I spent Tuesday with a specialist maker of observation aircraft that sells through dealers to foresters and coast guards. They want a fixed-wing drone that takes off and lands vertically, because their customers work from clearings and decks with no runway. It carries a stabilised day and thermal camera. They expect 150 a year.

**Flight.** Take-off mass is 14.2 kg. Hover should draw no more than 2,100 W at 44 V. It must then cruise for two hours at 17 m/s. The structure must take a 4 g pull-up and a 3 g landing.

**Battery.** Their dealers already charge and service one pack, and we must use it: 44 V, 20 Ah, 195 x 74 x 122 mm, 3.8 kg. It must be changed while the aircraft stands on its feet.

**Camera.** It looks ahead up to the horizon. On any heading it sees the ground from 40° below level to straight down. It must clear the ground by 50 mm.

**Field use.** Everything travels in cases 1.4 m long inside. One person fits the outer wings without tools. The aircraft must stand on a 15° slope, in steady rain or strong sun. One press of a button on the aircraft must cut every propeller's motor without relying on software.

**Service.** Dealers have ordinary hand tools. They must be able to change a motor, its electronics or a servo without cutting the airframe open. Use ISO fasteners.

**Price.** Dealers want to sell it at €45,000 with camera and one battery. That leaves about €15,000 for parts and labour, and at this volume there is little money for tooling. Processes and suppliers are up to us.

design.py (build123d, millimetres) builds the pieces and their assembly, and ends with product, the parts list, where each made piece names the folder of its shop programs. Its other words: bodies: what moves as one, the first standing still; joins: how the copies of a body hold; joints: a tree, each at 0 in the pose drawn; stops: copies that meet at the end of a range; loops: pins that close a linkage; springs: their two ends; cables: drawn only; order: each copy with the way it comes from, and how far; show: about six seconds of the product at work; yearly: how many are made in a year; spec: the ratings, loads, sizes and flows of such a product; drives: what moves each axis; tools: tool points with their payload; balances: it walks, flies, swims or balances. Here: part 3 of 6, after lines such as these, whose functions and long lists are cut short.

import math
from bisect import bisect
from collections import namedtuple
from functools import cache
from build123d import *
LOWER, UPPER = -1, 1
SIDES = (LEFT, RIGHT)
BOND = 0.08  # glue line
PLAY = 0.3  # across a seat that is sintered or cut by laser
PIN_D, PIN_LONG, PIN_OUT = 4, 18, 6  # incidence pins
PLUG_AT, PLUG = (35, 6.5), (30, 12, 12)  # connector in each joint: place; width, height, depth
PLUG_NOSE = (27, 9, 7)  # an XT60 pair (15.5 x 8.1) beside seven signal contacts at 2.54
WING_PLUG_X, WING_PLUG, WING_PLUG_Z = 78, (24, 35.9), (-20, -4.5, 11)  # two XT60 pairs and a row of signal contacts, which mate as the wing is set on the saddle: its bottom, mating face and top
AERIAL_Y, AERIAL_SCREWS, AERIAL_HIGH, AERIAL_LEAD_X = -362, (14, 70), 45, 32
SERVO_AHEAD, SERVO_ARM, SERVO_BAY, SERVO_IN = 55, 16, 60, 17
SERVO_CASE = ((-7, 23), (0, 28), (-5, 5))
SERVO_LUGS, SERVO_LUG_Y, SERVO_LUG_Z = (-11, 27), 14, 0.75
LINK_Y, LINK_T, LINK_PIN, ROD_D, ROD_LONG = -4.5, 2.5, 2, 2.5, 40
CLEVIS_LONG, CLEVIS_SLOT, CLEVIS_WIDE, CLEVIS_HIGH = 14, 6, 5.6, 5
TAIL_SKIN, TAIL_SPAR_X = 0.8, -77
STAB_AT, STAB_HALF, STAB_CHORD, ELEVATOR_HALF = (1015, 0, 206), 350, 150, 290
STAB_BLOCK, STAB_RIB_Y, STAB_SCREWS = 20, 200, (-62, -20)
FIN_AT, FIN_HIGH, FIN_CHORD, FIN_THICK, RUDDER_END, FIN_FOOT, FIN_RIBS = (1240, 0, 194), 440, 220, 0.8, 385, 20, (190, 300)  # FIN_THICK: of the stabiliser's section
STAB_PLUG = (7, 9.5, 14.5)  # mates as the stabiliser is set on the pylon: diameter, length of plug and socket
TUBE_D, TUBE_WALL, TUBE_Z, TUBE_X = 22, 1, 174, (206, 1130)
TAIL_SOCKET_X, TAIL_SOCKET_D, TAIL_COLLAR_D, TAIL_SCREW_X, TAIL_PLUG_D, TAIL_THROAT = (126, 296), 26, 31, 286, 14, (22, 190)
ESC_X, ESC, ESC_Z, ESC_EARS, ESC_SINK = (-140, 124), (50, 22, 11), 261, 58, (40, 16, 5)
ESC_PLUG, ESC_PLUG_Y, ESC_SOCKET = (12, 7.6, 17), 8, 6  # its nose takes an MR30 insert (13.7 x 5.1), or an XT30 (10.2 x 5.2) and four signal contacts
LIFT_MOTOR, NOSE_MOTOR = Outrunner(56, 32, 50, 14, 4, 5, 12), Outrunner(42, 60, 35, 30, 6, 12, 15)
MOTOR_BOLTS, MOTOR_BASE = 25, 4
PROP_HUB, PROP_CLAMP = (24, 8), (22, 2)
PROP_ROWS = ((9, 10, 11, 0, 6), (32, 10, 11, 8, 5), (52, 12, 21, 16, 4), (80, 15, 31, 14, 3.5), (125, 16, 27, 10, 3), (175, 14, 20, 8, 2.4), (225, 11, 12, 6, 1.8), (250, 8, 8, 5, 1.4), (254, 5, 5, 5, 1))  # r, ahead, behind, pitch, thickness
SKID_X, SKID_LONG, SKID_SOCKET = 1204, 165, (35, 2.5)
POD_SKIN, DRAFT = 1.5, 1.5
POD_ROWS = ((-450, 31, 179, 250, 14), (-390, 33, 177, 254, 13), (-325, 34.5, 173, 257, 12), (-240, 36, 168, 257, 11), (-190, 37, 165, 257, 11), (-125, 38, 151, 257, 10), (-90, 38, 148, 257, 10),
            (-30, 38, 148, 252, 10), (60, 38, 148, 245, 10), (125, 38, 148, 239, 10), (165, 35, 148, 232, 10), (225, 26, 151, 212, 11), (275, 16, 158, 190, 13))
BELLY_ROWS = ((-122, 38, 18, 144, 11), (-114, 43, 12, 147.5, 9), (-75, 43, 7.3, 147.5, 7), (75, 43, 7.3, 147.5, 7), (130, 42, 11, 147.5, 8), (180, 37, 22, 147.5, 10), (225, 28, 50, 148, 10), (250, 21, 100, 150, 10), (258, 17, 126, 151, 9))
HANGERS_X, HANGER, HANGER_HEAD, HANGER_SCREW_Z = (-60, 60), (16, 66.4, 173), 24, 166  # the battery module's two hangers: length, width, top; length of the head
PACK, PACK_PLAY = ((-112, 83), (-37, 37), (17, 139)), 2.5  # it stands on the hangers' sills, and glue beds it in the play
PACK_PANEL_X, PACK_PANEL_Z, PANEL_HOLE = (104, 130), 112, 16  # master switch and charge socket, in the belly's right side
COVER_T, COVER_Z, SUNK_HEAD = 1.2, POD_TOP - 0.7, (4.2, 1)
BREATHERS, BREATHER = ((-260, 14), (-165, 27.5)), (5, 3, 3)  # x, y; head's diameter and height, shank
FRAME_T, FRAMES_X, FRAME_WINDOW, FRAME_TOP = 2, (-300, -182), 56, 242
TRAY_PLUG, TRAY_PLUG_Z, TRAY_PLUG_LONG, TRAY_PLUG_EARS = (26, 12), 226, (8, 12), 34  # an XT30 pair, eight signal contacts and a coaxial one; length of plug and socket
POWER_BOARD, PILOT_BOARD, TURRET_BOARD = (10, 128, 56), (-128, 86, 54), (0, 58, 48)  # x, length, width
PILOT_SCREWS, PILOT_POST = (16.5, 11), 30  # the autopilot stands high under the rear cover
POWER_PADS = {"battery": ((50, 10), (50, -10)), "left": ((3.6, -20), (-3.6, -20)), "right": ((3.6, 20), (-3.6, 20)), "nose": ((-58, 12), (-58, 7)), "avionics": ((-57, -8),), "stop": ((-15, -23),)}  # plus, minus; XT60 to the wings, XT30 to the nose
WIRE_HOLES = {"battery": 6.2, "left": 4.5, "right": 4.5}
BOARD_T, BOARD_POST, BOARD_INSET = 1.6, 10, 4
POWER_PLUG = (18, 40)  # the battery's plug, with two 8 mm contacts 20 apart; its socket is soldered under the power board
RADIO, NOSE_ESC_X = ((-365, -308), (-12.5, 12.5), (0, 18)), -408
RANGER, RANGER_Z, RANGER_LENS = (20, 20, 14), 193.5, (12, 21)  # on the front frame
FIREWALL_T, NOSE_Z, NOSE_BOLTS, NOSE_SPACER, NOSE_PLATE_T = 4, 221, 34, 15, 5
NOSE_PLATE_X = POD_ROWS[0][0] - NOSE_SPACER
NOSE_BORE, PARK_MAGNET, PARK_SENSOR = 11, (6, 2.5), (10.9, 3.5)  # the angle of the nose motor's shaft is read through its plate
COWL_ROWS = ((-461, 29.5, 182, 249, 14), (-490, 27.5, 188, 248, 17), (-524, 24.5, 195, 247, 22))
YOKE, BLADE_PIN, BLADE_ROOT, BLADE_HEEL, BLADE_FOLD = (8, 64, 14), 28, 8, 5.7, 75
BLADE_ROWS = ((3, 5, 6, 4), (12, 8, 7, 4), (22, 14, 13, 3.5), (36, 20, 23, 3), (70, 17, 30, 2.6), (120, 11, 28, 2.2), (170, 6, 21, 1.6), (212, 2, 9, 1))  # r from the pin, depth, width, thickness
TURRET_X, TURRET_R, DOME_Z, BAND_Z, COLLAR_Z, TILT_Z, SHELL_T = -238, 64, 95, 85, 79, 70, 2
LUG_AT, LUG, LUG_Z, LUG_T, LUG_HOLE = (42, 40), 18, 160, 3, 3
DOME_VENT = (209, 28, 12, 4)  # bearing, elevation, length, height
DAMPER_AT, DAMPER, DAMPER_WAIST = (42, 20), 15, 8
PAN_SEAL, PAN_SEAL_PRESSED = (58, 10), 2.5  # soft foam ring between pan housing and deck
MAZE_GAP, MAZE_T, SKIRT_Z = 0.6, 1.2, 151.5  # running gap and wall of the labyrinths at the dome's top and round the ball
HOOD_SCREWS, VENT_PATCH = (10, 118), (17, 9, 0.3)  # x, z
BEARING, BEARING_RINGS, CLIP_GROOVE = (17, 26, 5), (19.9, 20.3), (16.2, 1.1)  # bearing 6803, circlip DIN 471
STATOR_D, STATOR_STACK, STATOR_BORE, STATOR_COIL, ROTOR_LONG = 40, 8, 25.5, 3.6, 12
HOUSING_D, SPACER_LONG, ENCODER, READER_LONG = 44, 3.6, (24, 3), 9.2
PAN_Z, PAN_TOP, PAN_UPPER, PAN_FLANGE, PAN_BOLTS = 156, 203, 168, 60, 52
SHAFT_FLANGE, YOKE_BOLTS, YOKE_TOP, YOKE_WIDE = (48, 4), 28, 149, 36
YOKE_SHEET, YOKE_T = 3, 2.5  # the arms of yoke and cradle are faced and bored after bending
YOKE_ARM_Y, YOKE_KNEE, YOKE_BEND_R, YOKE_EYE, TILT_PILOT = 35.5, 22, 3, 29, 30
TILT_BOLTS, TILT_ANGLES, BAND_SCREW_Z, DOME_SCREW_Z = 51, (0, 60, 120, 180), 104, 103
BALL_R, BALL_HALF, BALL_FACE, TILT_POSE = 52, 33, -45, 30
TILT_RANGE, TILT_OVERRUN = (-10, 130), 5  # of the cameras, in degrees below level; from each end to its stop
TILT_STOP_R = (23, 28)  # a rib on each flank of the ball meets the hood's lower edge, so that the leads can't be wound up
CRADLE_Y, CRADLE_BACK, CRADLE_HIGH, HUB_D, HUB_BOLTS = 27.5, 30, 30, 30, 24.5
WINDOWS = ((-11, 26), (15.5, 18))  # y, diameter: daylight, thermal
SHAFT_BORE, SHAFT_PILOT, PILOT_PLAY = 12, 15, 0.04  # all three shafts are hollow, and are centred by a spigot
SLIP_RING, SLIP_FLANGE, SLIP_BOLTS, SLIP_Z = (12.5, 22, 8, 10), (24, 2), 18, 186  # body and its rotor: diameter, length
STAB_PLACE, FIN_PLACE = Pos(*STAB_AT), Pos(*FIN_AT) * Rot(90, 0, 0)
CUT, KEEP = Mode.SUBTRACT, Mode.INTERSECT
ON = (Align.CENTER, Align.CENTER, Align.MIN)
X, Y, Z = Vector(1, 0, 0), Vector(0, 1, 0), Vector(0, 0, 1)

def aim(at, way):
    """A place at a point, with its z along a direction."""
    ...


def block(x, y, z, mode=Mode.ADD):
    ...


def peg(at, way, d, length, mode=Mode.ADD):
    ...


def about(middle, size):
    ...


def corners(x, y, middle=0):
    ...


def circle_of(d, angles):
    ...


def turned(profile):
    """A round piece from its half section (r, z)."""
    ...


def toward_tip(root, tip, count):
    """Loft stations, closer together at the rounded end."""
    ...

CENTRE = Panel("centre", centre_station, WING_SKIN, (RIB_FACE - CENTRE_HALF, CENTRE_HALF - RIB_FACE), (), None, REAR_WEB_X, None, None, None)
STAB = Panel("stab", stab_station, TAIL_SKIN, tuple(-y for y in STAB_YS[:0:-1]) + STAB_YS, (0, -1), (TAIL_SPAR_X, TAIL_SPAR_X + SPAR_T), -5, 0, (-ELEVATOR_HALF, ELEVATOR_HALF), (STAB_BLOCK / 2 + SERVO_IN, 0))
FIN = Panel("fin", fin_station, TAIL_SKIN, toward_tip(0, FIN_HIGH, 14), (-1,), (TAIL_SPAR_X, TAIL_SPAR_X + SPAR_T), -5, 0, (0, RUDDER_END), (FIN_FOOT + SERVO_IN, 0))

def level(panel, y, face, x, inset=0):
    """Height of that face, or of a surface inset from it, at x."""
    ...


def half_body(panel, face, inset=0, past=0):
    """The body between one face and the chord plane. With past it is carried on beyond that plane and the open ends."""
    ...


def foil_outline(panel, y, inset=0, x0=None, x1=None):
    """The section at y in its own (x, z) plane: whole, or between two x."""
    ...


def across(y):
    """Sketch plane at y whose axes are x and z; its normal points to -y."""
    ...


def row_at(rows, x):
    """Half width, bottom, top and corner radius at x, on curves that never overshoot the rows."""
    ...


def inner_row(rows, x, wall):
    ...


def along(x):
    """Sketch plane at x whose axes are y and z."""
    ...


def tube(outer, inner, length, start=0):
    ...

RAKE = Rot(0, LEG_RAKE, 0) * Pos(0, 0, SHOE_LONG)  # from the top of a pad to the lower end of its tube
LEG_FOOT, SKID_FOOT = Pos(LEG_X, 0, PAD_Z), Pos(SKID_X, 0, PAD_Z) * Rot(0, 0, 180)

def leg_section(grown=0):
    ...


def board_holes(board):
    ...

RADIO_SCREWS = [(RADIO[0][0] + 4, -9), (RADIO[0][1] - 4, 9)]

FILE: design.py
def belly_side(x):
    """A place on the belly's right side, with its z outward."""
    return aim((x, row_at(BELLY_ROWS, x)[0], PACK_PANEL_Z), (row_at(BELLY_ROWS, x - 1)[0] - row_at(BELLY_ROWS, x + 1)[0], 2, 0))


# ---------------------------------------------------------------- nose drive

NOSE = aim((NOSE_PLATE_X - NOSE_PLATE_T, 0, NOSE_Z), -X)
YOKE_X = NOSE_PLATE_X - NOSE_PLATE_T - NOSE_MOTOR.high - YOKE[0] / 2
NOSE_PLATE, COWL_SCREW_X = NOSE_BOLTS + 8, NOSE_PLATE_X - NOSE_PLATE_T / 2


def make_nose_plate():
    with BuildPart() as plate:
        with BuildSketch(along(0)):
            RectangleRounded(NOSE_PLATE, NOSE_PLATE, 4)
            Circle(NOSE_BORE / 2, mode=CUT)
            with Locations(*corners(NOSE_BOLTS / 2, NOSE_BOLTS / 2), *circle_of(MOTOR_BOLTS, range(45, 360, 90))):
                Circle(1.7, mode=CUT)
            with Locations((0, 14)):
                Circle(3.5, mode=CUT)
            with Locations((2, -15)):  # for the motor's lead
                SlotOverall(11, 7, mode=CUT)
        extrude(amount=-NOSE_PLATE_T)
        for s in SIDES:
            peg((-NOSE_PLATE_T / 2, s * NOSE_PLATE / 2, 0), Y * -s, 2.5, 6, CUT)  # M2.5
    return plate.part

def make_cowl():
    sections = lambda wall, past: [(x, *inner_row(COWL_ROWS[::-1], x, wall)) for x in (COWL_ROWS[0][0] + past, -476, -492, -508, COWL_ROWS[-1][0] - past)]
    with BuildPart() as cowl:
        for wall, past, mode in ((0, 0, Mode.ADD), (POD_SKIN, 1, CUT)):
            for x, half, low, high, r in sections(wall, past):
                with BuildSketch(along(x)):
                    with Locations((0, (low + high) / 2)):
                        RectangleRounded(2 * half, high - low, r)
            loft(mode=mode)
        with BuildSketch(Plane.XY.offset(NOSE_Z)):  # the motor lies open above and below
            with Locations((COWL_ROWS[-1][0] + 8, 0)):
                Ellipse(24, 21)
        extrude(amount=45, both=True, mode=CUT)
        with BuildSketch(Plane.XY.offset(NOSE_Z)):
            with Locations((-479, -11), (-479, 11)):
                RectangleRounded(7, 11, 2)
            with Locations((-471, -11), (-471, 11)):
                RectangleRounded(4, 11, 1.5)
        extrude(amount=40, mode=CUT)
        with BuildSketch(Plane.XZ) as vents:
            for way in (-1, 1):
                Polygon(*((x, NOSE_Z - 3 + way * z) for x, z in ((-492, 2), (-473, 2), (-473, 17))[::way]), align=None)
            fillet(vents.vertices(), 1.5)
        extrude(amount=40, both=True, mode=CUT)
        for s in SIDES:
            peg((COWL_SCREW_X, s * (NOSE_PLATE / 2 + 0.05), NOSE_Z), Y * s, 7, 7.9)
            peg((COWL_SCREW_X, s * 29, NOSE_Z), Y * s, 5.4, 2, CUT)
            peg((COWL_SCREW_X, s * 20, NOSE_Z), Y * s, 2.8, 12, CUT)
    return cowl.part


def make_blade_yoke():
    with BuildPart() as yoke:
        with BuildSketch(along(0)) as flat:
            Rectangle(YOKE[1], YOKE[2])
            with Locations(*((s * (BLADE_PIN - BLADE_HEEL + 10), 0) for s in SIDES)):
                RectangleRounded(20, BLADE_ROOT + 0.1, 1.5, mode=CUT)
            Circle(NOSE_MOTOR.shaft / 2 + 0.05, mode=CUT)
            with PolarLocations(NOSE_MOTOR.bolts / 2, 2):
                Circle(1.7, mode=CUT)
        extrude(amount=YOKE[0] / 2, both=True)
        for s in SIDES:
            peg((0, s * BLADE_PIN, -YOKE[2]), Z, 3.1, 2 * YOKE[2], CUT)
    return yoke.part


# ---------------------------------------------------------------- tail fittings but for the socket's end

TAIL_SOCKET = [(TAIL_THROAT[0] / 2, TAIL_SOCKET_X[0]), (TAIL_SOCKET_D / 2 - 0.5, TAIL_SOCKET_X[0]), (TAIL_SOCKET_D / 2, TAIL_SOCKET_X[0] + 0.5), (TAIL_SOCKET_D / 2, POD_ROWS[-1][0] + 0.2), (TAIL_COLLAR_D / 2, POD_ROWS[-1][0] + 0.2),
               (TAIL_COLLAR_D / 2, TAIL_SOCKET_X[1] - 5), (TAIL_SOCKET_D / 2, TAIL_SOCKET_X[1]), (TUBE_D / 2 + 0.6, TAIL_SOCKET_X[1]), (TUBE_D / 2 + 0.05, TAIL_SOCKET_X[1] - 1), (TUBE_D / 2 + 0.05, TUBE_X[0]), (TAIL_PLUG_D / 2, TUBE_X[0]),
               (TAIL_PLUG_D / 2, TAIL_THROAT[1]), (TAIL_THROAT[0] / 2, TAIL_THROAT[1])]
TAIL_CABLE_X = STAB_AT[0] + 16 - SERVO_AHEAD
HUB_TAPER_X = 1180


def make_tail_socket():
    body = turned(TAIL_SOCKET)
    with BuildPart() as sleeve:
        add(body)
        peg((0, 0, TAIL_SCREW_X), X, 4.5, 20, CUT)
        peg((TAIL_COLLAR_D / 2 - 1, 0, TAIL_SCREW_X), X, 7.6, 3, CUT)
        peg((0, 0, TAIL_SCREW_X), -X, 4, 20, CUT)  # M4
    return sleeve.part


def make_tail_tube():
    with BuildPart() as boom:
        peg((TUBE_X[0], 0, 0), X, TUBE_D, TUBE_X[1] - TUBE_X[0])
        peg((TUBE_X[0], 0, 0), X, TUBE_D - 2 * TUBE_WALL, TUBE_X[1] - TUBE_X[0], CUT)
        peg((TAIL_SCREW_X, 0, -TUBE_D), Z, 4.2, 2 * TUBE_D, CUT)
        peg((TAIL_CABLE_X, 0, 0), Z, 8, TUBE_D, CUT)
    return boom.part


def pylon_insert_z(x):
    return round(STAB_AT[2] + level(STAB, 0, LOWER, x) - 0.8, 1)


def make_pylon():
    x0, x1, seat = STAB_AT[0] - 82, STAB_AT[0] - 8, STAB_PLACE * half_body(STAB, LOWER, 0, 1)
    with BuildPart() as pylon:
        with BuildSketch(Plane.XY.offset(TUBE_Z)):
            with Locations(((x0 + x1) / 2, 0)):
                Ellipse((x1 - x0) / 2 - 1, 8)
        extrude(amount=STAB_AT[2] - TUBE_Z - 1)
        add(seat, mode=CUT)
        peg((x0, 0, TUBE_Z), X, TUBE_D + 3, x1 - x0)
        peg((x0, 0, TUBE_Z), X, TUBE_D + PLAY, x1 - x0, CUT)
        peg((TAIL_CABLE_X, 0, TUBE_Z), Z, STAB_PLUG[0] + PLAY, 40, CUT)
        for x in STAB_SCREWS:
            peg((STAB_AT[0] + x, 0, pylon_insert_z(x) - 6), Z, 4, 12, CUT)
            peg((STAB_AT[0] + x, 0, TUBE_Z + 13), Z, 3.2, 12, CUT)
    return pylon.part


def make_tail_hub():
    """Ends the tube, and carries the fin above and the skid below."""
    nose, cable = FIN_AT[0] + FIN.station(0)[0], FIN_AT[0] + 16 - SERVO_AHEAD
    root, spigot = foil_outline(FIN, 0), foil_outline(FIN, FIN_FOOT, TAIL_SKIN + BOND / 2, FIN.spar[1], FIN.web)
    room, nose_room = foil_outline(FIN, FIN_FOOT, TAIL_SKIN + 2, FIN.spar[1] + 4, FIN.web - 3), foil_outline(FIN, 0, 2, TUBE_X[1] + 2 - FIN_AT[0], FIN.spar[1] + 5)
    mouth, sleeve, bore = Plane(SKID_FOOT * RAKE * Pos(0, 0, SKID_LONG - SKID_SOCKET[0])), leg_section(SKID_SOCKET[1]), leg_section(PLAY / 2)
    with BuildPart() as hub:
        extrude(Plane(FIN_AT) * root, amount=FIN_AT[2] - TUBE_Z, dir=-Z)
        block((FIN_AT[0] - 2, FIN_AT[0] + 60), (-20, 20), (150, 200), CUT)
        extrude(Plane(FIN_AT) * spigot, amount=FIN_FOOT, dir=Z)
        with BuildSketch(Plane.XZ.shift_origin((0, 0, TUBE_Z))):
            with BuildLine():
                r = TUBE_D / 2 + 1.6
                Polyline((FIN_AT[0] + 12, 0), (nose - 10, 0), (nose - 10, r - 0.6), (nose - 4, r), (HUB_TAPER_X, r))
                TangentArc((HUB_TAPER_X, r), (FIN_AT[0] + 12, 0), tangent=(1, 0))
            make_face()
        revolve(axis=Axis((0, 0, TUBE_Z), X))
        extrude(mouth * sleeve, amount=SKID_SOCKET[0] + 12)
        extrude(mouth * bore, amount=SKID_SOCKET[0], mode=CUT)
        peg((TUBE_X[1], 0, TUBE_Z), -X, TUBE_D + PLAY, 80, CUT)
        peg((TUBE_X[1], 0, TUBE_Z + 2), X, 15, cable - TUBE_X[1] + 6, CUT)
        for section, top in ((room, FIN_AT[2] + FIN_FOOT - 1.5), (nose_room, FIN_AT[2] - 2)):
            extrude(Plane((FIN_AT[0], 0, top)) * section, amount=top - TUBE_Z, dir=-Z, mode=CUT)
        block(about(cable - 4, 26), (-4, 4), (TUBE_Z, FIN_AT[2] + FIN_FOOT), CUT)
    return hub.part


# ---------------------------------------------------------------- turret

B_IN, B_OUT, B_WIDE = (BEARING[0] - 0.03) / 2, (BEARING[1] - 0.016) / 2, BEARING[2]  # the shafts leave room for retaining compound; the housings are bored N7
PAN_ROTOR_Z = PAN_UPPER + B_WIDE + SPACER_LONG
PAN_CLIP_Z = PAN_ROTOR_Z + ROTOR_LONG
PAN_SPACER_Z = PAN_CLIP_Z + CLIP_GROOVE[1]
PAN_RING_Z = PAN_SPACER_Z + 2 * SPACER_LONG  # the magnet ring stands well clear of rotor, coils and circlip
PAN_END, PILOT_R = PAN_RING_Z + ENCODER[1] + 0.5, (SHAFT_PILOT - PILOT_PLAY) / 2
TILT_BEARING_Y = YOKE_ARM_Y - 0.5
TILT_ROTOR_Y = TILT_BEARING_Y + B_WIDE + SPACER_LONG
TILT_FLANGE_Y = (YOKE_ARM_Y + YOKE_T, YOKE_ARM_Y + YOKE_T + 3)
STATOR_SEAT = STATOR_D / 2 + 0.025
LEAD_ANGLE, LEAD_HOLE, LEAD_Y = 35, 3.5, TILT_FLANGE_Y[1] + 2.4  # where the tilt motor's lead leaves its housing
PAN_HOUSING = [(B_OUT + 0.4, PAN_Z), (PAN_FLANGE / 2, PAN_Z), (PAN_FLANGE / 2, LUG_Z), (HOUSING_D / 2, LUG_Z), (HOUSING_D / 2, PAN_TOP - 0.5), (HOUSING_D / 2 - 0.5, PAN_TOP), (STATOR_SEAT + 0.5, PAN_TOP), (STATOR_SEAT, PAN_TOP - 0.5),
               (STATOR_SEAT, PAN_ROTOR_Z + 2), (19, PAN_ROTOR_Z + 2), (19, PAN_UPPER + B_WIDE), (B_OUT + 0.4, PAN_UPPER + B_WIDE), (B_OUT, PAN_UPPER + B_WIDE - 0.4), (B_OUT, PAN_UPPER), (B_OUT - 1, PAN_UPPER),
               (B_OUT - 1, PAN_Z + B_WIDE), (B_OUT, PAN_Z + B_WIDE), (B_OUT, PAN_Z + 0.4)]
PAN_SHAFT = [(SHAFT_BORE / 2 + 0.5, YOKE_TOP - YOKE_SHEET), (PILOT_R - 0.3, YOKE_TOP - YOKE_SHEET), (PILOT_R, YOKE_TOP - YOKE_SHEET + 0.3), (PILOT_R, YOKE_TOP),
             (SHAFT_FLANGE[0] / 2, YOKE_TOP), (SHAFT_FLANGE[0] / 2, YOKE_TOP + SHAFT_FLANGE[1]), (9.9, YOKE_TOP + SHAFT_FLANGE[1]), (9.9, PAN_Z), (B_IN, PAN_Z),
             (B_IN, PAN_CLIP_Z), (CLIP_GROOVE[0] / 2, PAN_CLIP_Z), (CLIP_GROOVE[0] / 2, PAN_SPACER_Z), (B_IN, PAN_SPACER_Z), (B_IN, PAN_END - 0.5), (B_IN - 0.5, PAN_END),
             (6.75, PAN_END), (6.75, SLIP_Z - 1), (SHAFT_BORE / 2, SLIP_Z - 2.5), (SHAFT_BORE / 2, YOKE_TOP - YOKE_SHEET + 0.5)]
SHAFT_SPACER = [(B_IN + 0.04, 0), (9.9, 0), (9.9, SPACER_LONG), (B_IN + 0.04, SPACER_LONG)]


def tilt_housing_profile(motor):
    """The motor's bearing is pressed against a lip; the idler's floats in a plain bore."""
    (inner, outer), lip, pilot = TILT_FLANGE_Y, TILT_BEARING_Y + B_WIDE, (TILT_PILOT - PILOT_PLAY) / 2
    seat = B_OUT if motor else BEARING[1] / 2 + 0.01
    cup = [(HOUSING_D / 2, outer), (HOUSING_D / 2, 54), (STATOR_SEAT + 0.5, 54), (STATOR_SEAT, 53.5), (STATOR_SEAT, TILT_ROTOR_Y + 2), (19, TILT_ROTOR_Y + 2), (19, outer), (B_OUT - 1, outer), (B_OUT - 1, lip), (B_OUT, lip)]
    return [(seat + 0.4, TILT_BEARING_Y), (pilot - 0.4, TILT_BEARING_Y), (pilot, TILT_BEARING_Y + 0.4), (pilot, inner), (YOKE_EYE, inner), (YOKE_EYE, outer), *(cup if motor else [(seat, outer)]), (seat, TILT_BEARING_Y + 0.4)]


def tilt_shaft_profile(motor):
    foot, end = CRADLE_Y + YOKE_T, TILT_ROTOR_Y + (ROTOR_LONG if motor else ENCODER[1]) + 0.5
    return [(SHAFT_BORE / 2, CRADLE_Y), (PILOT_R - 0.3, CRADLE_Y), (PILOT_R, CRADLE_Y + 0.3), (PILOT_R, foot), (HUB_D / 2, foot), (HUB_D / 2, BALL_HALF), (9.9, BALL_HALF), (9.9, TILT_BEARING_Y), (B_IN, TILT_BEARING_Y),
            (B_IN, end - 0.5), (B_IN - 0.5, end), (SHAFT_BORE / 2, end)]


PAN_HOLES, TILT_HOLES, HUB_HOLES = circle_of(PAN_BOLTS, range(45, 360, 90)), circle_of(TILT_BOLTS, TILT_ANGLES), circle_of(HUB_BOLTS, (0, 120, 240))
CAP_SCREW_Z = PAN_TOP - 3.5


def drilled(profile, holes, d, cross=()):
    """A turned piece with a circle of holes along its axis, and cross holes (start, way, diameter)."""
    body = turned(profile)
    with BuildPart() as piece:
        add(body)
        for x, y in holes:
            peg((x, y, 0), Z, d, max(z for r, z in profile if r > math.hypot(x, y)), CUT)
        for start, way, size in cross:
            peg(start, way, size, 8, CUT)
    return piece.part


def make_pan_housing():
    return drilled(PAN_HOUSING, PAN_HOLES, 3, [((0, s * 18, CAP_SCREW_Z), Y * s, 2.4) for s in SIDES])  # M3


def make_pan_shaft():
    return drilled(PAN_SHAFT, board_holes(TURRET_BOARD), 3)  # M3


LEAD_WAY = Vector(*circle_of(2, [LEAD_ANGLE])[0])


def make_tilt_housing():
    return drilled(tilt_housing_profile(True), TILT_HOLES, 2.7, [(LEAD_WAY * 17 + Z * LEAD_Y, LEAD_WAY, LEAD_HOLE)])


def make_pan_cap():
    """No wider than the housing, so that dome and plate pass over it."""
    with BuildPart() as lid:
        peg((0, 0, PAN_TOP - 7), Z, 2 * STATOR_SEAT - PLAY, 7)
        with BuildSketch(Plane.XY.offset(PAN_TOP - 7)):
            Circle(STATOR_SEAT - 1.7)
            with Locations((0, -19), (0, 19)):
                Rectangle(7, 10, mode=CUT)
            Rectangle(HOUSING_D, 13, align=(Align.MIN, Align.CENTER))  # for the encoder's reader
        extrude(amount=7, mode=CUT)
        peg((0, 0, PAN_TOP), Z, HOUSING_D, 2)
        peg((0, 0, PAN_TOP), Z, SLIP_FLANGE[0], SLIP_Z + SLIP_RING[1] - PAN_TOP)
        for x, y, d in ((0, 0, SLIP_RING[0] + PLAY), (-15.3, 0, 5.5), (15.5, 0, 4), *((0, s * SLIP_BOLTS / 2, 1.8) for s in SIDES)):  # slip ring, motor's and encoder's leads, screws
            peg((x, y, PAN_TOP), Z, d, 6, CUT)
        peg((0, -30, CAP_SCREW_Z), Y, 1.8, 60, CUT)
    return lid.part


def make_turret_plate():
    with BuildPart() as plate:
        with BuildSketch(Plane.XY.offset(LUG_Z)):
            RectangleRounded(2 * DAMPER_AT[0] + DAMPER, 2 * DAMPER_AT[1] + DAMPER, 7)
            Circle(HOUSING_D / 2 + 6)
            with Locations(*corners(LUG_AT[0], (LUG_AT[1] + DAMPER_AT[1]) / 2)):
                Rectangle(12, LUG_AT[1] - DAMPER_AT[1])
            with Locations(*corners(*LUG_AT)):
                RectangleRounded(LUG, LUG, 1.5, rotation=45)
            Circle(HOUSING_D / 2 + 0.15, mode=CUT)
            with Locations(*PAN_HOLES):
                Circle(1.7, mode=CUT)
            with Locations(*corners(*DAMPER_AT)):
                Circle(2.25, mode=CUT)
            with Locations(*corners(*LUG_AT)):
                Circle(LUG_HOLE / 2, mode=CUT)
        extrude(amount=LUG_T)
    return plate.part


def bent(plane, path, wide):
    """Sheet of the yoke's thickness, bent along a middle line."""
    with BuildPart() as sheet:
        with BuildSketch(plane):
            with BuildLine():
                FilletPolyline(path, radius=YOKE_BEND_R + YOKE_SHEET / 2)
                offset(amount=YOKE_SHEET / 2, side=Side.BOTH, kind=Kind.INTERSECTION)
            make_face()
        extrude(amount=wide / 2, both=True)
    return sheet.part


YOKE_PATH = [(YOKE_KNEE, YOKE_TOP - YOKE_SHEET / 2), (YOKE_ARM_Y + YOKE_SHEET / 2, YOKE_TOP - YOKE_SHEET - YOKE_ARM_Y + YOKE_KNEE)]


def yoke_arm_outline(top, bore=TILT_PILOT):
    """One arm seen from the side, about the tilt axis: an eye, forked so that the ball's shaft goes in from below."""
    with BuildSketch() as flat:
        Circle(YOKE_EYE)
        Rectangle(YOKE_WIDE, top, align=(Align.CENTER, Align.MIN))
        Circle(bore / 2, mode=CUT)
        Rectangle(20.4, YOKE_EYE + 1, align=(Align.CENTER, Align.MAX), mode=CUT)
    return flat.sketch


YOKE_TAPS = [*TILT_HOLES, (0, BAND_SCREW_Z - TILT_Z)]
HOOD_HOLES = [(k * HOOD_SCREWS[0], HOOD_SCREWS[1]) for k in (-1, 1)]


def make_turret_yoke():
    half = [*YOKE_PATH, (YOKE_PATH[1][0], TILT_Z - YOKE_EYE - 3)]
    sheet, side = bent(along(0), [(-y, z) for y, z in half[::-1]] + half, 2 * YOKE_EYE + 2), yoke_arm_outline(YOKE_TOP + 1 - TILT_Z)
    with BuildPart() as yoke:
        add(sheet)
        extrude(Plane.XZ.shift_origin((0, 0, TILT_Z)) * side, amount=TILT_FLANGE_Y[0], both=True, mode=KEEP)
        for x, z in YOKE_TAPS:
            peg((x, -50, TILT_Z + z), Y, 2.5, 100, CUT)  # M2.5
        for x, z in HOOD_HOLES:
            peg((x, -50, z), Y, 2.4, 100, CUT)
        for x, y, d in [(*p, 3.4) for p in board_holes(TURRET_BOARD)] + [(0, 0, SHAFT_PILOT)]:
            peg((x, y, YOKE_TOP), -Z, d, YOKE_SHEET, CUT)
    return yoke.part


CRADLE_FRONT = -HUB_D / 2 - 1
CRADLE_HOLES = [(y, z, 2.4) for y, _ in WINDOWS for z in (-9, 9)]
CRADLE_TAPS = [(0, z) for z in (-9, 9)]


def make_cradle():
    y, x = CRADLE_Y + YOKE_SHEET / 2, CRADLE_BACK + YOKE_SHEET / 2
    sheet = bent(Plane.XY, [(CRADLE_FRONT - 2, -y), (x, -y), (x, y), (CRADLE_FRONT - 2, y)], CRADLE_HIGH)
    with BuildPart() as cradle:
        add(sheet)
        block((CRADLE_FRONT, 40), about(0, 2 * (CRADLE_Y + YOKE_T)), (-20, 20), KEEP)
        for at, z, d in [(*p, 2) for p in HUB_HOLES] + [(0, 0, SHAFT_PILOT)]:  # M2
            peg((at, -40, z), Y, d, 80, CUT)
        for at, z, d in CRADLE_HOLES + [(*p, 2) for p in CRADLE_TAPS]:  # M2
            peg((CRADLE_BACK, at, z), X, d, YOKE_SHEET, CUT)
    return cradle.part


DOME_SCREWS = [Vector(*p) for p in circle_of(2, [22.5 + 45 * k for k in range(8)])]
LIP_R, LIP_TOP, CHEEK_SEAT, BAND_BORE = 60.6, 107, 2.5, 121
COLLAR_R, VENT_FLOOR = PAN_FLANGE / 2 + 1, TURRET_R - 3.5
VENT = Pos(0, 0, DOME_Z) * Rot(0, 0, DOME_VENT[0]) * Rot(0, -DOME_VENT[1], 0) * along(VENT_FLOOR).location


def make_dome():
    with BuildPart() as dome:
        with BuildSketch(Plane.XZ):
            with Locations((0, DOME_Z)):
                Circle(TURRET_R)
                Circle(TURRET_R - SHELL_T, mode=CUT)
            with Locations((LIP_R + 0.2, DOME_Z)):
                Rectangle(2, LIP_TOP - DOME_Z, align=(Align.MIN, Align.MIN))
            with Locations((COLLAR_R, DOME_Z)):
                Rectangle(TURRET_R, TURRET_R, align=(Align.MIN, Align.MIN), mode=KEEP)
            with Locations((COLLAR_R, LUG_Z - MAZE_T - MAZE_GAP)):  # a collar that stands up inside the pan skirt
                Rectangle(MAZE_T, 9, align=(Align.MIN, Align.MAX))
        revolve(axis=Axis.Z)
        for way in DOME_SCREWS:
            peg(way * 58 + Z * DOME_SCREW_Z, way, 2.4, 8, CUT)
            peg(way * 62.4 + Z * DOME_SCREW_Z, way, 4.6, 4, CUT)
        with BuildSketch(Plane(VENT)):  # a flat land for the vent's membrane
            RectangleRounded(VENT_PATCH[0] + 1, VENT_PATCH[1] + 1, 3)
        extrude(amount=2.2)
        with BuildSketch(Plane(VENT)):
            SlotOverall(*DOME_VENT[2:])
        extrude(amount=5, mode=CUT)
    return dome.part


def make_pan_skirt():
    """Stands still, and hangs over the dome's collar: a labyrinth, which costs the pan motor no torque."""
    hub, inner = (PAN_FLANGE + PLAY) / 2, COLLAR_R + MAZE_T + MAZE_GAP
    return turned([(hub, LUG_Z), (hub, LUG_Z - MAZE_T), (inner, LUG_Z - MAZE_T), (inner, SKIRT_Z), (inner + MAZE_T, SKIRT_Z), (inner + MAZE_T, LUG_Z)])


def make_pan_seal():
    """Soft closed-cell foam, drawn as cut; it follows the turret on its dampers."""
    return tube(PAN_SEAL[0], HOUSING_D, PAN_SEAL[1])


def make_ball_hood():
    """Arches over the camera ball from rim to rim of the band, and shuts the dome off from the ball's open bay."""
    inner, side, rim = BALL_R + MAZE_GAP, BALL_HALF + MAZE_GAP, (BAND_BORE - PLAY) / 2

    def arch(grown):
        with BuildPart() as room:
            with Locations((0, 0, TILT_Z)):
                Sphere(inner + grown, rotation=(90, 0, 0))
            block((-70, 70), about(0, 2 * (side + grown)), (0, 2 * TILT_Z), KEEP)
        return room.part

    outside, inside = arch(MAZE_T), arch(0)
    with BuildPart() as hood:
        peg((0, 0, BAND_Z), Z, 2 * rim, 5)
        peg((0, 0, BAND_Z + MAZE_T), Z, 2 * (rim - MAZE_T), 5, CUT)
        block((-70, 70), about(0, 2 * (side + MAZE_T)), (BAND_Z, 2 * TILT_Z), KEEP)
        add(outside)
        for x, z in HOOD_HOLES:
            peg((x, BOND / 2 - YOKE_ARM_Y, z), Y, 6, 2 * YOKE_ARM_Y - BOND)
        add(inside, mode=CUT)
        split(bisect_by=Plane.XY.offset(BAND_Z), keep=Keep.TOP)
        for x, z in HOOD_HOLES:
            for s in SIDES:
                peg((x, s * YOKE_ARM_Y, z), Y * -s, 1.8, 8, CUT)
    return hood.part


def make_band():
    ring = turned([(BAND_BORE / 2, BAND_Z), (TURRET_R - 0.5, BAND_Z), (TURRET_R - 0.5, DOME_Z), (LIP_R, DOME_Z), (LIP_R, LIP_TOP), (59, LIP_TOP), (59, DOME_Z - 2), (BAND_BORE / 2, DOME_Z - 4)])
    with BuildPart() as band:
        add(ring)
        for way in DOME_SCREWS:
            peg(way * 52 + Z * DOME_SCREW_Z, way, 6, 7.8)
            peg(way * 51 + Z * DOME_SCREW_Z, way, 1.8, 11, CUT)
        for s in SIDES:
            peg((0, s * TILT_FLANGE_Y[0], BAND_SCREW_Z), Y * s, 8, 60 - TILT_FLANGE_Y[0])
            peg((0, s * TILT_FLANGE_Y[0], BAND_SCREW_Z), Y * s, 2.8, 30, CUT)
            peg((0, s * (TILT_FLANGE_Y[0] + 3.5), BAND_SCREW_Z), Y * s, 5, 30, CUT)
    return band.part


def make_cheek():
    def bowl(r):
        with BuildSketch(Plane.XZ) as half:
            with BuildLine():
                Polyline((0, TILT_Z - r), (0, BAND_Z + (r < TURRET_R)), (r, BAND_Z + (r < TURRET_R)), (r, TILT_Z))
                RadiusArc((r, TILT_Z), (0, TILT_Z - r), r)
            make_face()
        with BuildPart() as solid:
            revolve(half.sketch, axis=Axis.Z)
        return solid.part

    outer, inner, side = bowl(TURRET_R), bowl(TURRET_R - SHELL_T), BALL_HALF + 0.8
    with BuildPart() as cheek:
        block((-70, 70), (0.1, 70), (COLLAR_Z, BAND_Z))
        block((-70, 70), (side, 70), (0, BAND_Z))
        add(inner, mode=CUT)
        block((-70, 70), (side, side + 1.5), (0, BAND_Z))
        peg((0, 0, TILT_Z), Y, 2 * (YOKE_EYE + 1), side + 2, CUT)  # the ball's flank overlaps this wall by 10
        for x, _ in (TILT_HOLES[0], TILT_HOLES[-1]):
            peg((x, TILT_FLANGE_Y[1], TILT_Z), Y, 6.8, 30)
        add(outer, mode=KEEP)
        for x, _ in (TILT_HOLES[0], TILT_HOLES[-1]):
            peg((x, TILT_FLANGE_Y[1], TILT_Z), Y, 2.8, 30, CUT)
            peg((x, TILT_FLANGE_Y[1] + CHEEK_SEAT, TILT_Z), Y, 4.8, 30, CUT)
    return cheek.part


BALL_SCREWS_Z = (-45, 45)
TILT_STOPS = (TILT_RANGE[0] - TILT_OVERRUN, TILT_RANGE[1] + TILT_OVERRUN)


def tilt_stop():
    """The outline of a stop rib. Each of its ends lies flat on the hood's edge."""
    with BuildSketch() as rib:
        Circle(TILT_STOP_R[1])
        Circle(TILT_STOP_R[0], mode=CUT)
        with Locations(*(Rot(0, 0, -end) * Pos(0, BAND_Z - TILT_Z) for end in TILT_STOPS)):
            Rectangle(2 * BALL_R, BALL_R, align=(Align.CENTER, Align.MIN), mode=CUT)
        split(bisect_by=Plane.YZ, keep=Keep.BOTTOM)
    return rib.sketch


def ball_half(way):
    """The front (way -1) or rear half of the camera ball."""
    rib = tilt_stop()
    with BuildPart() as room:
        Sphere(BALL_R - SHELL_T, rotation=(90, 0, 0))
        block((BALL_FACE + SHELL_T + 1, 60), about(0, 2 * (BALL_HALF - SHELL_T)), (-60, 60), KEEP)
        for z in BALL_SCREWS_Z:
            peg((-30, 0, z), X, 7, 60, CUT)
        for y, z in CRADLE_TAPS:
            peg((CRADLE_BACK + YOKE_SHEET, y, z), X, 7, 30, CUT)
    with BuildPart() as shell:
        Sphere(BALL_R, rotation=(90, 0, 0))
        block((0, BALL_FACE if way < 0 else 60), about(0, 2 * BALL_HALF), (-60, 60), KEEP)
        add(room.part, mode=CUT)
        for s in SIDES * (way < 0):
            extrude(across(s * BALL_HALF) * rib, amount=MAZE_GAP + MAZE_T, dir=Y * s)
        peg((0, -40, 0), Y, HUB_D + 0.3, 80, CUT)
        for z in BALL_SCREWS_Z:
            peg((0, 0, z), X * way, 1.8 if way < 0 else 2.4, 8, CUT)
            if way > 0:
                peg((3, 0, z), X, 4.8, 40, CUT)
        for y, z in CRADLE_TAPS * (way > 0):
            peg((CRADLE_BACK, y, z), X, 2.4, 30, CUT)
            peg((CRADLE_BACK + 6.3, y, z), X, 4.6, 30, CUT)
        for y, d in WINDOWS * (way < 0):
            peg((BALL_FACE, y, 0), X, d - 3, 4, CUT)
            peg((BALL_FACE, y, 0), X, d + PLAY, 1.5, CUT)
    return shell.part


def board(size):
    with BuildPart() as bare:
        with BuildSketch():
            RectangleRounded(size[1], size[2], 3)
            with Locations(*((x - size[0], y) for x, y in board_holes(size))):
                Circle(1.6, mode=CUT)
            for name, d in WIRE_HOLES.items() if size is POWER_BOARD else ():
                with Locations(*POWER_PADS[name]):
                    Circle(d / 2, mode=CUT)
        extrude(amount=BOARD_T)
    return bare.part


# ---------------------------------------------------------------- bought parts

CAP_HEADS, BUTTON_HEADS = {2: (3.8, 2), 2.5: (4.5, 2.5), 3: (5.5, 3), 4: (7, 4)}, {2.5: (4.7, 1.4), 3: (5.7, 1.65), 4: (7.6, 2.2)}
PAN_HEADS, KEYS = {2: (4, 1.6), 2.2: (4.2, 1.8), 2.9: (5.5, 2.4)}, {2: 1.5, 2.5: 2, 3: 2.5, 4: 3, 5: 2.5}


@cache
def screw(name):
    """A standard screw by its name: ISO4762, ISO7380, ISO7045, ISO4026 or TAPPING."""
    kind, size = name.split()
    d, length = map(float, size.lstrip("M").split("x"))
    wide, high = {"ISO4762": CAP_HEADS, "ISO7380": BUTTON_HEADS, "ISO4026": {d: (d, 0)}}.get(kind, PAN_HEADS)[d]
    point = (0.2, -length, 0.8 * d) if kind == "TAPPING" else (0.38 * d, -length, 0.12 * d)
    head = {"ISO4762": [(1, 0.9), (0.91, 1)], "ISO7380": [(1, 0.15), (0.91, 0.4), (0.7, 0.78), (0.41, 1)], "ISO4026": []}.get(kind, [(1, 0.5), (0.87, 0.82), (0.62, 1)])
    body = turned([(0, -length), point[:2], (d / 2, point[2] - length), (d / 2, 0), *[(wide / 2, 0)] * bool(head), *((wide / 2 * r, high * z) for r, z in head), (0, high)])
    with BuildPart() as fastener:
        add(body)
        with BuildSketch(Plane.XY.offset(high)):
            if kind in ("ISO7045", "TAPPING"):
                Rectangle(d, d / 4), Rectangle(d / 4, d)
            else:
                RegularPolygon(KEYS[d] * (0.4 if kind == "ISO7380" else 0.5), 6, major_radius=False)
        extrude(amount=-(high * 0.55 or 1.2), mode=CUT)
    return fastener.part


def make_cover_screw():
    wide, high = SUNK_HEAD
    body = turned([(0, -9.5), (0.2, -9.5), (1.1, -7.7), (1.1, -high), (wide / 2 - 0.2, -0.2), (wide / 2 - 0.2, 0), (0, 0)])
    with BuildPart() as fastener:
        add(body)
        with BuildSketch():
            Rectangle(1.9, 0.5), Rectangle(0.5, 1.9)
        extrude(amount=-0.8, mode=CUT)
    return fastener.part


def hexagon_nut(d, flats, high, collar=0):
    with BuildPart() as nut:
        with BuildSketch():
            RegularPolygon(flats / 2, 6, major_radius=False)
        extrude(amount=high)
        if collar:
            peg((0, 0, high), Z, flats - 0.5, collar)
        peg((0, 0, 0), Z, d, high + collar, CUT)
    return nut.part


def make_blade_nut():
    return hexagon_nut(3, 5.5, 2.4, 1.6)


def make_spar_nut():
    return make_blade_nut()


def make_pushrod_nut():
    return hexagon_nut(ROD_D, 5, 2)


def make_pushrod():
    r = ROD_D / 2
    return turned([(0, -ROD_LONG), (r - 0.3, -ROD_LONG), (r, 0.3 - ROD_LONG), (r, 0), (0, 0)])


def make_clevis():
    """Its pin lies along y; turning it on the rod sets the surface's neutral."""
    with BuildPart() as clevis:
        with BuildSketch(Plane.XZ):
            Circle(CLEVIS_HIGH / 2)
            Rectangle(CLEVIS_SLOT + 2, CLEVIS_HIGH, align=(Align.MIN, Align.CENTER))
            Circle(LINK_PIN / 2, mode=CUT)
        extrude(amount=CLEVIS_WIDE / 2, both=True)
        peg((CLEVIS_SLOT + 2, 0, 0), X, CLEVIS_HIGH - 0.2, CLEVIS_LONG - CLEVIS_SLOT - 2)
        block((-CLEVIS_HIGH, CLEVIS_SLOT), about(0, LINK_T + 0.2), about(0, 2 * CLEVIS_HIGH), CUT)
        peg((CLEVIS_SLOT, 0, 0), X, ROD_D, CLEVIS_LONG, CUT)
    return clevis.part


def make_clevis_pin():
    r, groove = LINK_PIN / 2 - 0.02, -CLEVIS_WIDE - 0.05
    return turned([(0, 0.8), (1.75, 0.8), (1.75, 0), (r, 0), (r, groove), (0.75, groove), (0.75, groove - 0.44), (r, groove - 0.44), (r, groove - 1), (r - 0.3, groove - 1.3), (0, groove - 1.3)])


def make_clevis_clip():
    with BuildPart() as clip:
        with BuildSketch():
            Circle(2)
            Circle(0.75, mode=CUT)
            Rectangle(3, 1.28, align=(Align.MIN, Align.CENTER), mode=CUT)
        extrude(amount=0.4)
    return clip.part


def standoff(length):
    with BuildPart() as post:
        with BuildSketch():
            RegularPolygon(2.75, 6, major_radius=False, rotation=30)
        extrude(amount=length)
        peg((0, 0, 0), -Z, 3, 6)
        peg((0, 0, length), -Z, 3, 6, CUT)
    return post.part


def make_standoff():
    return standoff(BOARD_POST)


def make_long_standoff():
    return standoff(PILOT_POST)


def make_incidence_pin():
    r = PIN_D / 2
    return turned([(0, 0), (r - 0.4, 0), (r, 0.4), (r, PIN_LONG - 0.4), (r - 0.4, PIN_LONG), (0, PIN_LONG)])


def make_circlip():
    with BuildPart() as ring:
        with BuildSketch():
            with Locations((0, 0.46)):
                Circle(9.94)
            with Locations((0, -8.5)):
                Rectangle(10.1, 7)
            Circle(11.9, mode=KEEP)
            Circle(8.1, mode=CUT)
            Rectangle(3.3, 15, align=(Align.CENTER, Align.MAX), mode=CUT)
            with Locations((-3.35, -9.6), (3.35, -9.6)):
                Circle(0.85, mode=CUT)
        extrude(amount=1)
    return ring.part


def make_damper_plate():
    return turned([(2, 0), (DAMPER / 2 - 0.3, 0), (DAMPER / 2 - 0.3, 1.5), (3.12, 1.5), (3.12, 5), (0, 5), (0, 4), (2, 4)])


def make_damper_rubber():
    return turned([(3.14, 1.5), (DAMPER / 2, 1.5), (DAMPER / 2, 2.5), (DAMPER_WAIST / 2, 6), (DAMPER_WAIST / 2, DAMPER - 6), (DAMPER / 2, DAMPER - 2.5), (DAMPER / 2, DAMPER - 1.5),
                   (3.14, DAMPER - 1.5), (3.14, DAMPER - 5.02), (0, DAMPER - 5.02), (0, 5.02), (3.14, 5.02)])


def motor_base(m):
    with BuildPart() as base:
        with BuildSketch():
            Circle(0.43 * m.d)
            with PolarLocations(0.43 * m.d, 4, 45):
                Circle(0.14 * m.d, mode=CUT)
            with PolarLocations(MOTOR_BOLTS / 2, 4):
                Circle(1.5, mode=CUT)
        extrude(amount=MOTOR_BASE)
        Cylinder(8, m.high - 5.5, align=ON)  # the tube that holds its two bearings
        Cylinder(4.1, m.high, align=ON, mode=CUT)
    return base.part


def motor_windings(m):
    with BuildPart() as stator:
        with Locations((0, 0, m.high / 2)):
            Cylinder(m.stator / 2, m.stack)
            Cylinder(m.stator / 2 - 1, m.high - 12)
            Cylinder(8, m.high, mode=CUT)
            with PolarLocations(0.42 * m.stator, 12, 15):
                Box(0.3 * m.stator, 1.6, m.high, mode=CUT)
    return stator.part


def motor_ring(m):
    return tube(m.d, m.stator + 0.5, m.high - 8, 5)


def motor_top(m):
    with BuildPart() as top:
        add(turned([(0, 1), (4, 1), (4, m.high - 5), (m.bolts / 2 + 3, m.high - 5), (m.bolts / 2 + 3, m.high - 3), (m.d / 2, m.high - 3), (m.d / 2 - 2, m.high - 1), (m.bolts / 2 + 3, m.high - 1), (m.bolts / 2 + 3, m.high),
                    (m.shaft / 2, m.high), (m.shaft / 2, m.high + m.stud - 0.5), (m.shaft / 2 - 0.5, m.high + m.stud), (0, m.high + m.stud)]))
        with BuildSketch(Plane.XY.offset(m.high)):
            with PolarLocations(0.37 * m.d, 3, 45):
                SlotOverall(0.24 * m.d, 3, rotation=90)
            with PolarLocations(m.bolts / 2, 2):
                Circle(1.5)
        extrude(amount=-4.5, mode=CUT)
    return top.part


def blade_section(place, chord, thick):
    """A cambered section about its middle, its nose toward +x."""
    shape = ((-0.5, 0.1), (-0.2, 0.42), (0.2, 0.6), (0.45, 0.3), (0.5, 0), (0.45, -0.25), (0.2, -0.4), (-0.2, -0.22), (-0.5, -0.1))
    points = [(place * Pos(u * chord, v * thick)).position for u, v in shape]
    return Wire([Edge.make_spline(points, parameters=list(range(len(points)))), Edge.make_line(points[-1], points[0])])

@cache
def lift_propeller():
    """Turns anticlockwise, seen from above."""
    rows = [(r, *row_at(PROP_ROWS, r)) for r in toward_tip(PROP_ROWS[0][0], PROP_ROWS[-1][0], 18)]
    blade = Solid.make_loft([blade_section(along(r).location * Pos((ahead - behind) / 2, PROP_HUB[1] / 2) * Rot(0, 0, pitch), ahead + behind, thick) for r, ahead, behind, pitch, thick in rows])
    with BuildPart() as prop:
        Cylinder(PROP_HUB[0] / 2 + 2.5, PROP_HUB[1], align=ON)
        with PolarLocations(0, 2):
            add(blade)
        peg((0, 0, 0), Z, LIFT_MOTOR.shaft + 0.05, 10, CUT)
        for s in (-1, 1):
            peg((s * LIFT_MOTOR.bolts / 2, 0, 0), Z, 3.2, 10, CUT)
    return prop.part


def make_folding_blade():
    """Open along +y from its pin. Its heel meets the yoke when it is open and when it is folded."""
    rows = [(r, *row_at(BLADE_ROWS, r)) for r in (BLADE_ROWS[0][0] + (BLADE_ROWS[-1][0] - BLADE_ROWS[0][0]) * (k / 20) ** 1.3 for k in range(21))]
    with BuildPart() as blade:
        add(Solid.make_loft([blade_section(across(r).location * Pos(-deep / 2 * min(r / 20, 1), 0) * Rot(0, 0, 90 + math.degrees(math.atan2(deep, wide))), math.hypot(deep, wide), thick) for r, deep, wide, thick in rows]))
        Cylinder(4.1, BLADE_ROOT)
        with BuildSketch():
            Circle(BLADE_HEEL - 0.1)
            Rectangle(3.5, BLADE_HEEL, align=(Align.MAX, Align.MAX))
            Rectangle(3.5, BLADE_HEEL, rotation=BLADE_FOLD, align=(Align.MIN, Align.MAX))
        extrude(amount=2.4, both=True)
        Cylinder(1.55, BLADE_ROOT, mode=CUT)
    return blade.part


LIFT_SOCKETS = [(k, ESC_PLUG_Y, ESC_PLUG[2] / 2 - ESC[2]) for k in (1, -1)]  # end, y, z: motor, supply
NOSE_SOCKETS = [(-1, s * ESC_PLUG_Y, -ESC_PLUG[2] / 2) for s in SIDES]  # motor, park sensor


def controller(sockets):
    """Hangs from z = 0 by two ears, with its heat sink below and two keyed sockets."""
    with BuildPart() as esc:
        block(about(0, ESC[0]), about(0, ESC[1]), (-ESC[2], 0))
        fillet(esc.edges().filter_by(Axis.X), 2)
        block(about(0, ESC_EARS + 7), (-4, 4), (-2, 0))
        for y in range(-7, 8, 7):
            block(about(0, ESC_SINK[0]), about(y, 2), (-ESC[2] - ESC_SINK[2], -ESC[2]))
        for k in (-1, 1):
            peg((k * ESC_EARS / 2, 0, 0), -Z, 2.7, 2, CUT)
        for k, y, z in sockets:
            block((k * (ESC[0] / 2 - 2), k * (ESC[0] / 2 + ESC_SOCKET)), about(y, ESC_PLUG[1]), about(z, ESC_PLUG[2]))
            block((k * (ESC[0] / 2 + 1), k * (ESC[0] / 2 + ESC_SOCKET)), about(y, ESC_PLUG[1] - 2), about(z, ESC_PLUG[2] - 2), CUT)
    return esc.part


def make_lift_controller():
    return controller(LIFT_SOCKETS)


def make_motor_plug():
    """Its nose lies toward -x, and is 0.04 tight in the socket."""
    with BuildPart() as plug:
        block((0, ESC_PLUG[0]), about(0, ESC_PLUG[1]), about(0, ESC_PLUG[2]))
        block((1.2 - ESC_SOCKET, 0), about(0, ESC_PLUG[1] - 1.96), about(0, ESC_PLUG[2] - 1.96))
    return plug.part


def make_supply_plug():
    return make_motor_plug()


def make_sensor_plug():
    return make_motor_plug()


def make_servo_case():
    with BuildPart() as case:
        block(*SERVO_CASE)
        fillet(case.edges().filter_by(Axis.Y), 1)
        block((SERVO_LUGS[0] - 3, SERVO_LUGS[1] + 3), about(SERVO_LUG_Y, 8), about(0, 2 * SERVO_LUG_Z))
        for x in SERVO_LUGS:
            peg((x, SERVO_LUG_Y, -1), Z, 2.4, 2, CUT)
        peg((0, 0, 0), Y, 5.1, 6, CUT)
    return case.part


def make_servo_arm():
    with BuildPart() as arm:
        with BuildSketch(across(LINK_Y)):
            Polygon((-3.4, 0), (-2.2, -SERVO_ARM), (2.2, -SERVO_ARM), (3.4, 0), align=None)
            Circle(3.4)
            with Locations((0, -SERVO_ARM)):
                Circle(2.2)
                Circle(LINK_PIN / 2, mode=CUT)
        extrude(amount=LINK_T / 2, both=True)
        peg((0, LINK_Y, 0), Y, 5, 6 - LINK_Y)
    return arm.part


def joint_connector(plug):
    """Two power and seven signal contacts. Its body lies behind y = 0 if it is the plug, else before it."""
    with BuildPart() as connector:
        with BuildSketch(across(0)):
            RectangleRounded(*PLUG[:2], 2)
        extrude(amount=PLUG[2] * (1 if plug else -1))
        with BuildSketch(across(0)):
            RectangleRounded(*(v + 0.2 * (not plug) for v in PLUG_NOSE[:2]), 1.5)
        extrude(amount=-PLUG_NOSE[2] - 0.2 * (not plug), mode=Mode.ADD if plug else CUT)
    return connector.part


def power_connector(plug):
    """Its nose has a lead-in and half a millimetre of play each way, which the floating contacts follow."""
    gap = 1 * (not plug)
    with BuildPart() as connector:
        block(about(0, POWER_PLUG[0]), about(0, POWER_PLUG[1]), (155, HANGER[2]) if plug else (HANGER[2], BOARD_Z))
        block(about(0, POWER_PLUG[0] - 4 + gap), about(0, POWER_PLUG[1] - 4 + gap), (HANGER[2], HANGER[2] + 12 + gap), Mode.ADD if plug else CUT)
        if plug:
            chamfer(connector.edges().group_by(Axis.Z)[-1], 1.5)
        for _, y in POWER_PADS["battery"] * (not plug):
            peg((0, y, BOARD_Z), Z, WIRE_HOLES["battery"] - 0.2, BOARD_T + 1.5)
    return connector.part


def tray_connector(plug):
    """It mates at x = 0 as the tray is pushed home; the socket's flange lies behind the front frame."""
    with BuildPart() as connector:
        with BuildSketch(along(0)):
            RectangleRounded(*TRAY_PLUG, 2)
        extrude(amount=-TRAY_PLUG_LONG[0] if plug else TRAY_PLUG_LONG[1])
        if not plug:
            with BuildSketch(along(FRAME_T)):
                RectangleRounded(TRAY_PLUG_EARS + 7, TRAY_PLUG[1], 2)
                with GridLocations(TRAY_PLUG_EARS, 0, 2, 1):
                    Circle(1.45, mode=CUT)
            extrude(amount=2)
        with BuildSketch(along(0)):
            RectangleRounded(*(size - 3 + 0.6 * (not plug) for size in TRAY_PLUG), 1.5)
        extrude(amount=7 + 0.2 * (not plug), mode=Mode.ADD if plug else CUT)
        if plug:
            chamfer(connector.faces().sort_by(Axis.X)[-1].edges(), 1)
    return connector.part


def make_master_switch():
    r = PANEL_HOLE / 2
    return turned([(0, -26), (r - 0.05, -26), (r - 0.05, 0), (r + 1, 0), (r + 1, 1), (r, 1.8), (r - 1.5, 1.8), (r - 1.5, 1), (r - 2, 1), (r - 2, 1.6), (0, 1.6)])


def make_charge_socket():
    """With its cap on."""
    r = PANEL_HOLE / 2
    return turned([(0, -18), (r - 0.05, -18), (r - 0.05, 0), (r + 2, 0), (r + 2, 2), (r + 0.5, 2), (r + 0.5, 6), (r - 0.5, 7), (0, 7)])


def wing_connector(plug):
    """In the wing's frame; the leads of both halves leave forward."""
    low, face, high = WING_PLUG_Z
    with BuildPart() as connector:
        with BuildSketch(Plane.XY.offset(face)):
            RectangleRounded(*WING_PLUG, 3)
        extrude(amount=(high if plug else low) - face)
        with BuildSketch(Plane.XY.offset(face)):
            RectangleRounded(*(size - 4 + 0.4 * (not plug) for size in WING_PLUG), 2)
        extrude(amount=-7 - 0.2 * (not plug), mode=Mode.ADD if plug else CUT)
    return connector.part


def make_stab_plug():
    r = STAB_PLUG[0] / 2
    return turned([(0, -5), (r - 1.6, -5), (r - 1.2, -4.6), (r - 1.2, 0), (r, 0), (r, STAB_PLUG[1]), (0, STAB_PLUG[1])])


def make_stab_socket():
    """Long enough to line the hole in the tail tube."""
    r = STAB_PLUG[0] / 2
    return turned([(0, -STAB_PLUG[2]), (r, -STAB_PLUG[2]), (r, 0), (r - 1.1, 0), (r - 1.1, -5.2), (0, -5.2)])


def make_breather():
    head, high, shank = BREATHER
    return turned([(0, -3), (shank / 2, -3), (shank / 2, 0), (head / 2, 0), (head / 2, high - 0.8), (head / 2 - 0.8, high), (0, high)])


def plain_case(size, r=2):
    with BuildPart() as unit:
        with BuildSketch():
            RectangleRounded(*size[:2], r)
        extrude(amount=size[2])
    return unit.part


def make_battery():
    with BuildPart() as pack:
        block(*PACK)
        fillet(pack.edges(), 3.5)
    return pack.part


def make_radio():
    with BuildPart() as radio:
        block(*RADIO)
        fillet(radio.edges().filter_by(Axis.Z), 2)
        for y in range(-9, 10, 6):
            block(about(sum(RADIO[0]) / 2, 70), about(y, 3), (RADIO[2][1] - 4, RADIO[2][1]), CUT)
        for x, y in RADIO_SCREWS:
            peg((x, y, 0), Z, 2.5, 5, CUT)
    return radio.part


def make_range_finder():
    with BuildPart() as unit:
        block(about(0, RANGER[0]), about(0, RANGER[1]), (-RANGER[2], 0))
        peg((0, 0, 0), -Z, *RANGER_LENS)
    return unit.part


AERIAL_TOP = 24


def make_aerial():
    x0, x1, wing = AERIAL_SCREWS[0] - 7, AERIAL_SCREWS[1] + 7, half_body(CENTRE, UPPER)
    with BuildPart() as aerial:
        with BuildSketch(Plane.XZ):
            Polygon((x0, 10), (x1, 10), (x1, AERIAL_TOP - 5), (AERIAL_SCREWS[1] - 5, AERIAL_TOP - 5), (AERIAL_SCREWS[0] + 5, AERIAL_TOP), (x0, AERIAL_TOP), align=None)
        extrude(amount=7, both=True)
        for x, z, length, wide in ((42, 18, 22, 4.5), (52, AERIAL_TOP + AERIAL_HIGH, 11, 1.6)):
            with BuildSketch(Plane.XY.offset(z)):
                with Locations((x, 0)):
                    Ellipse(length, wide)
        loft()
        add(wing, mode=CUT)
        for x in AERIAL_SCREWS:
            peg((x, 0, 0), Z, 3.2, 30, CUT)
    return aerial.part


def camera(thermal):
    y, d = WINDOWS[thermal]
    wide, high, front = (21, 26, -18) if thermal else (30, 38, -30)
    with BuildPart() as camera:
        block((front, CRADLE_BACK), about(y, wide), about(0, high))
        fillet(camera.edges().filter_by(Axis.Z), 2)
        peg((front, y, 0), -X, d, front - BALL_FACE - 5)
        for z in (-9, 9):
            peg((CRADLE_BACK, y, z), -X, 2, 5, CUT)
    return camera.part


def make_turret_stator():
    with BuildPart() as stack:
        add(tube(STATOR_D, STATOR_BORE, STATOR_STACK))
        with PolarLocations(STATOR_BORE / 2, 12):
            Box(3.6, 1.2, STATOR_STACK, align=ON, mode=CUT)
        with PolarLocations(16.2, 12):
            Box(3.8, 3.4, STATOR_STACK, align=ON, mode=CUT)
    return stack.part
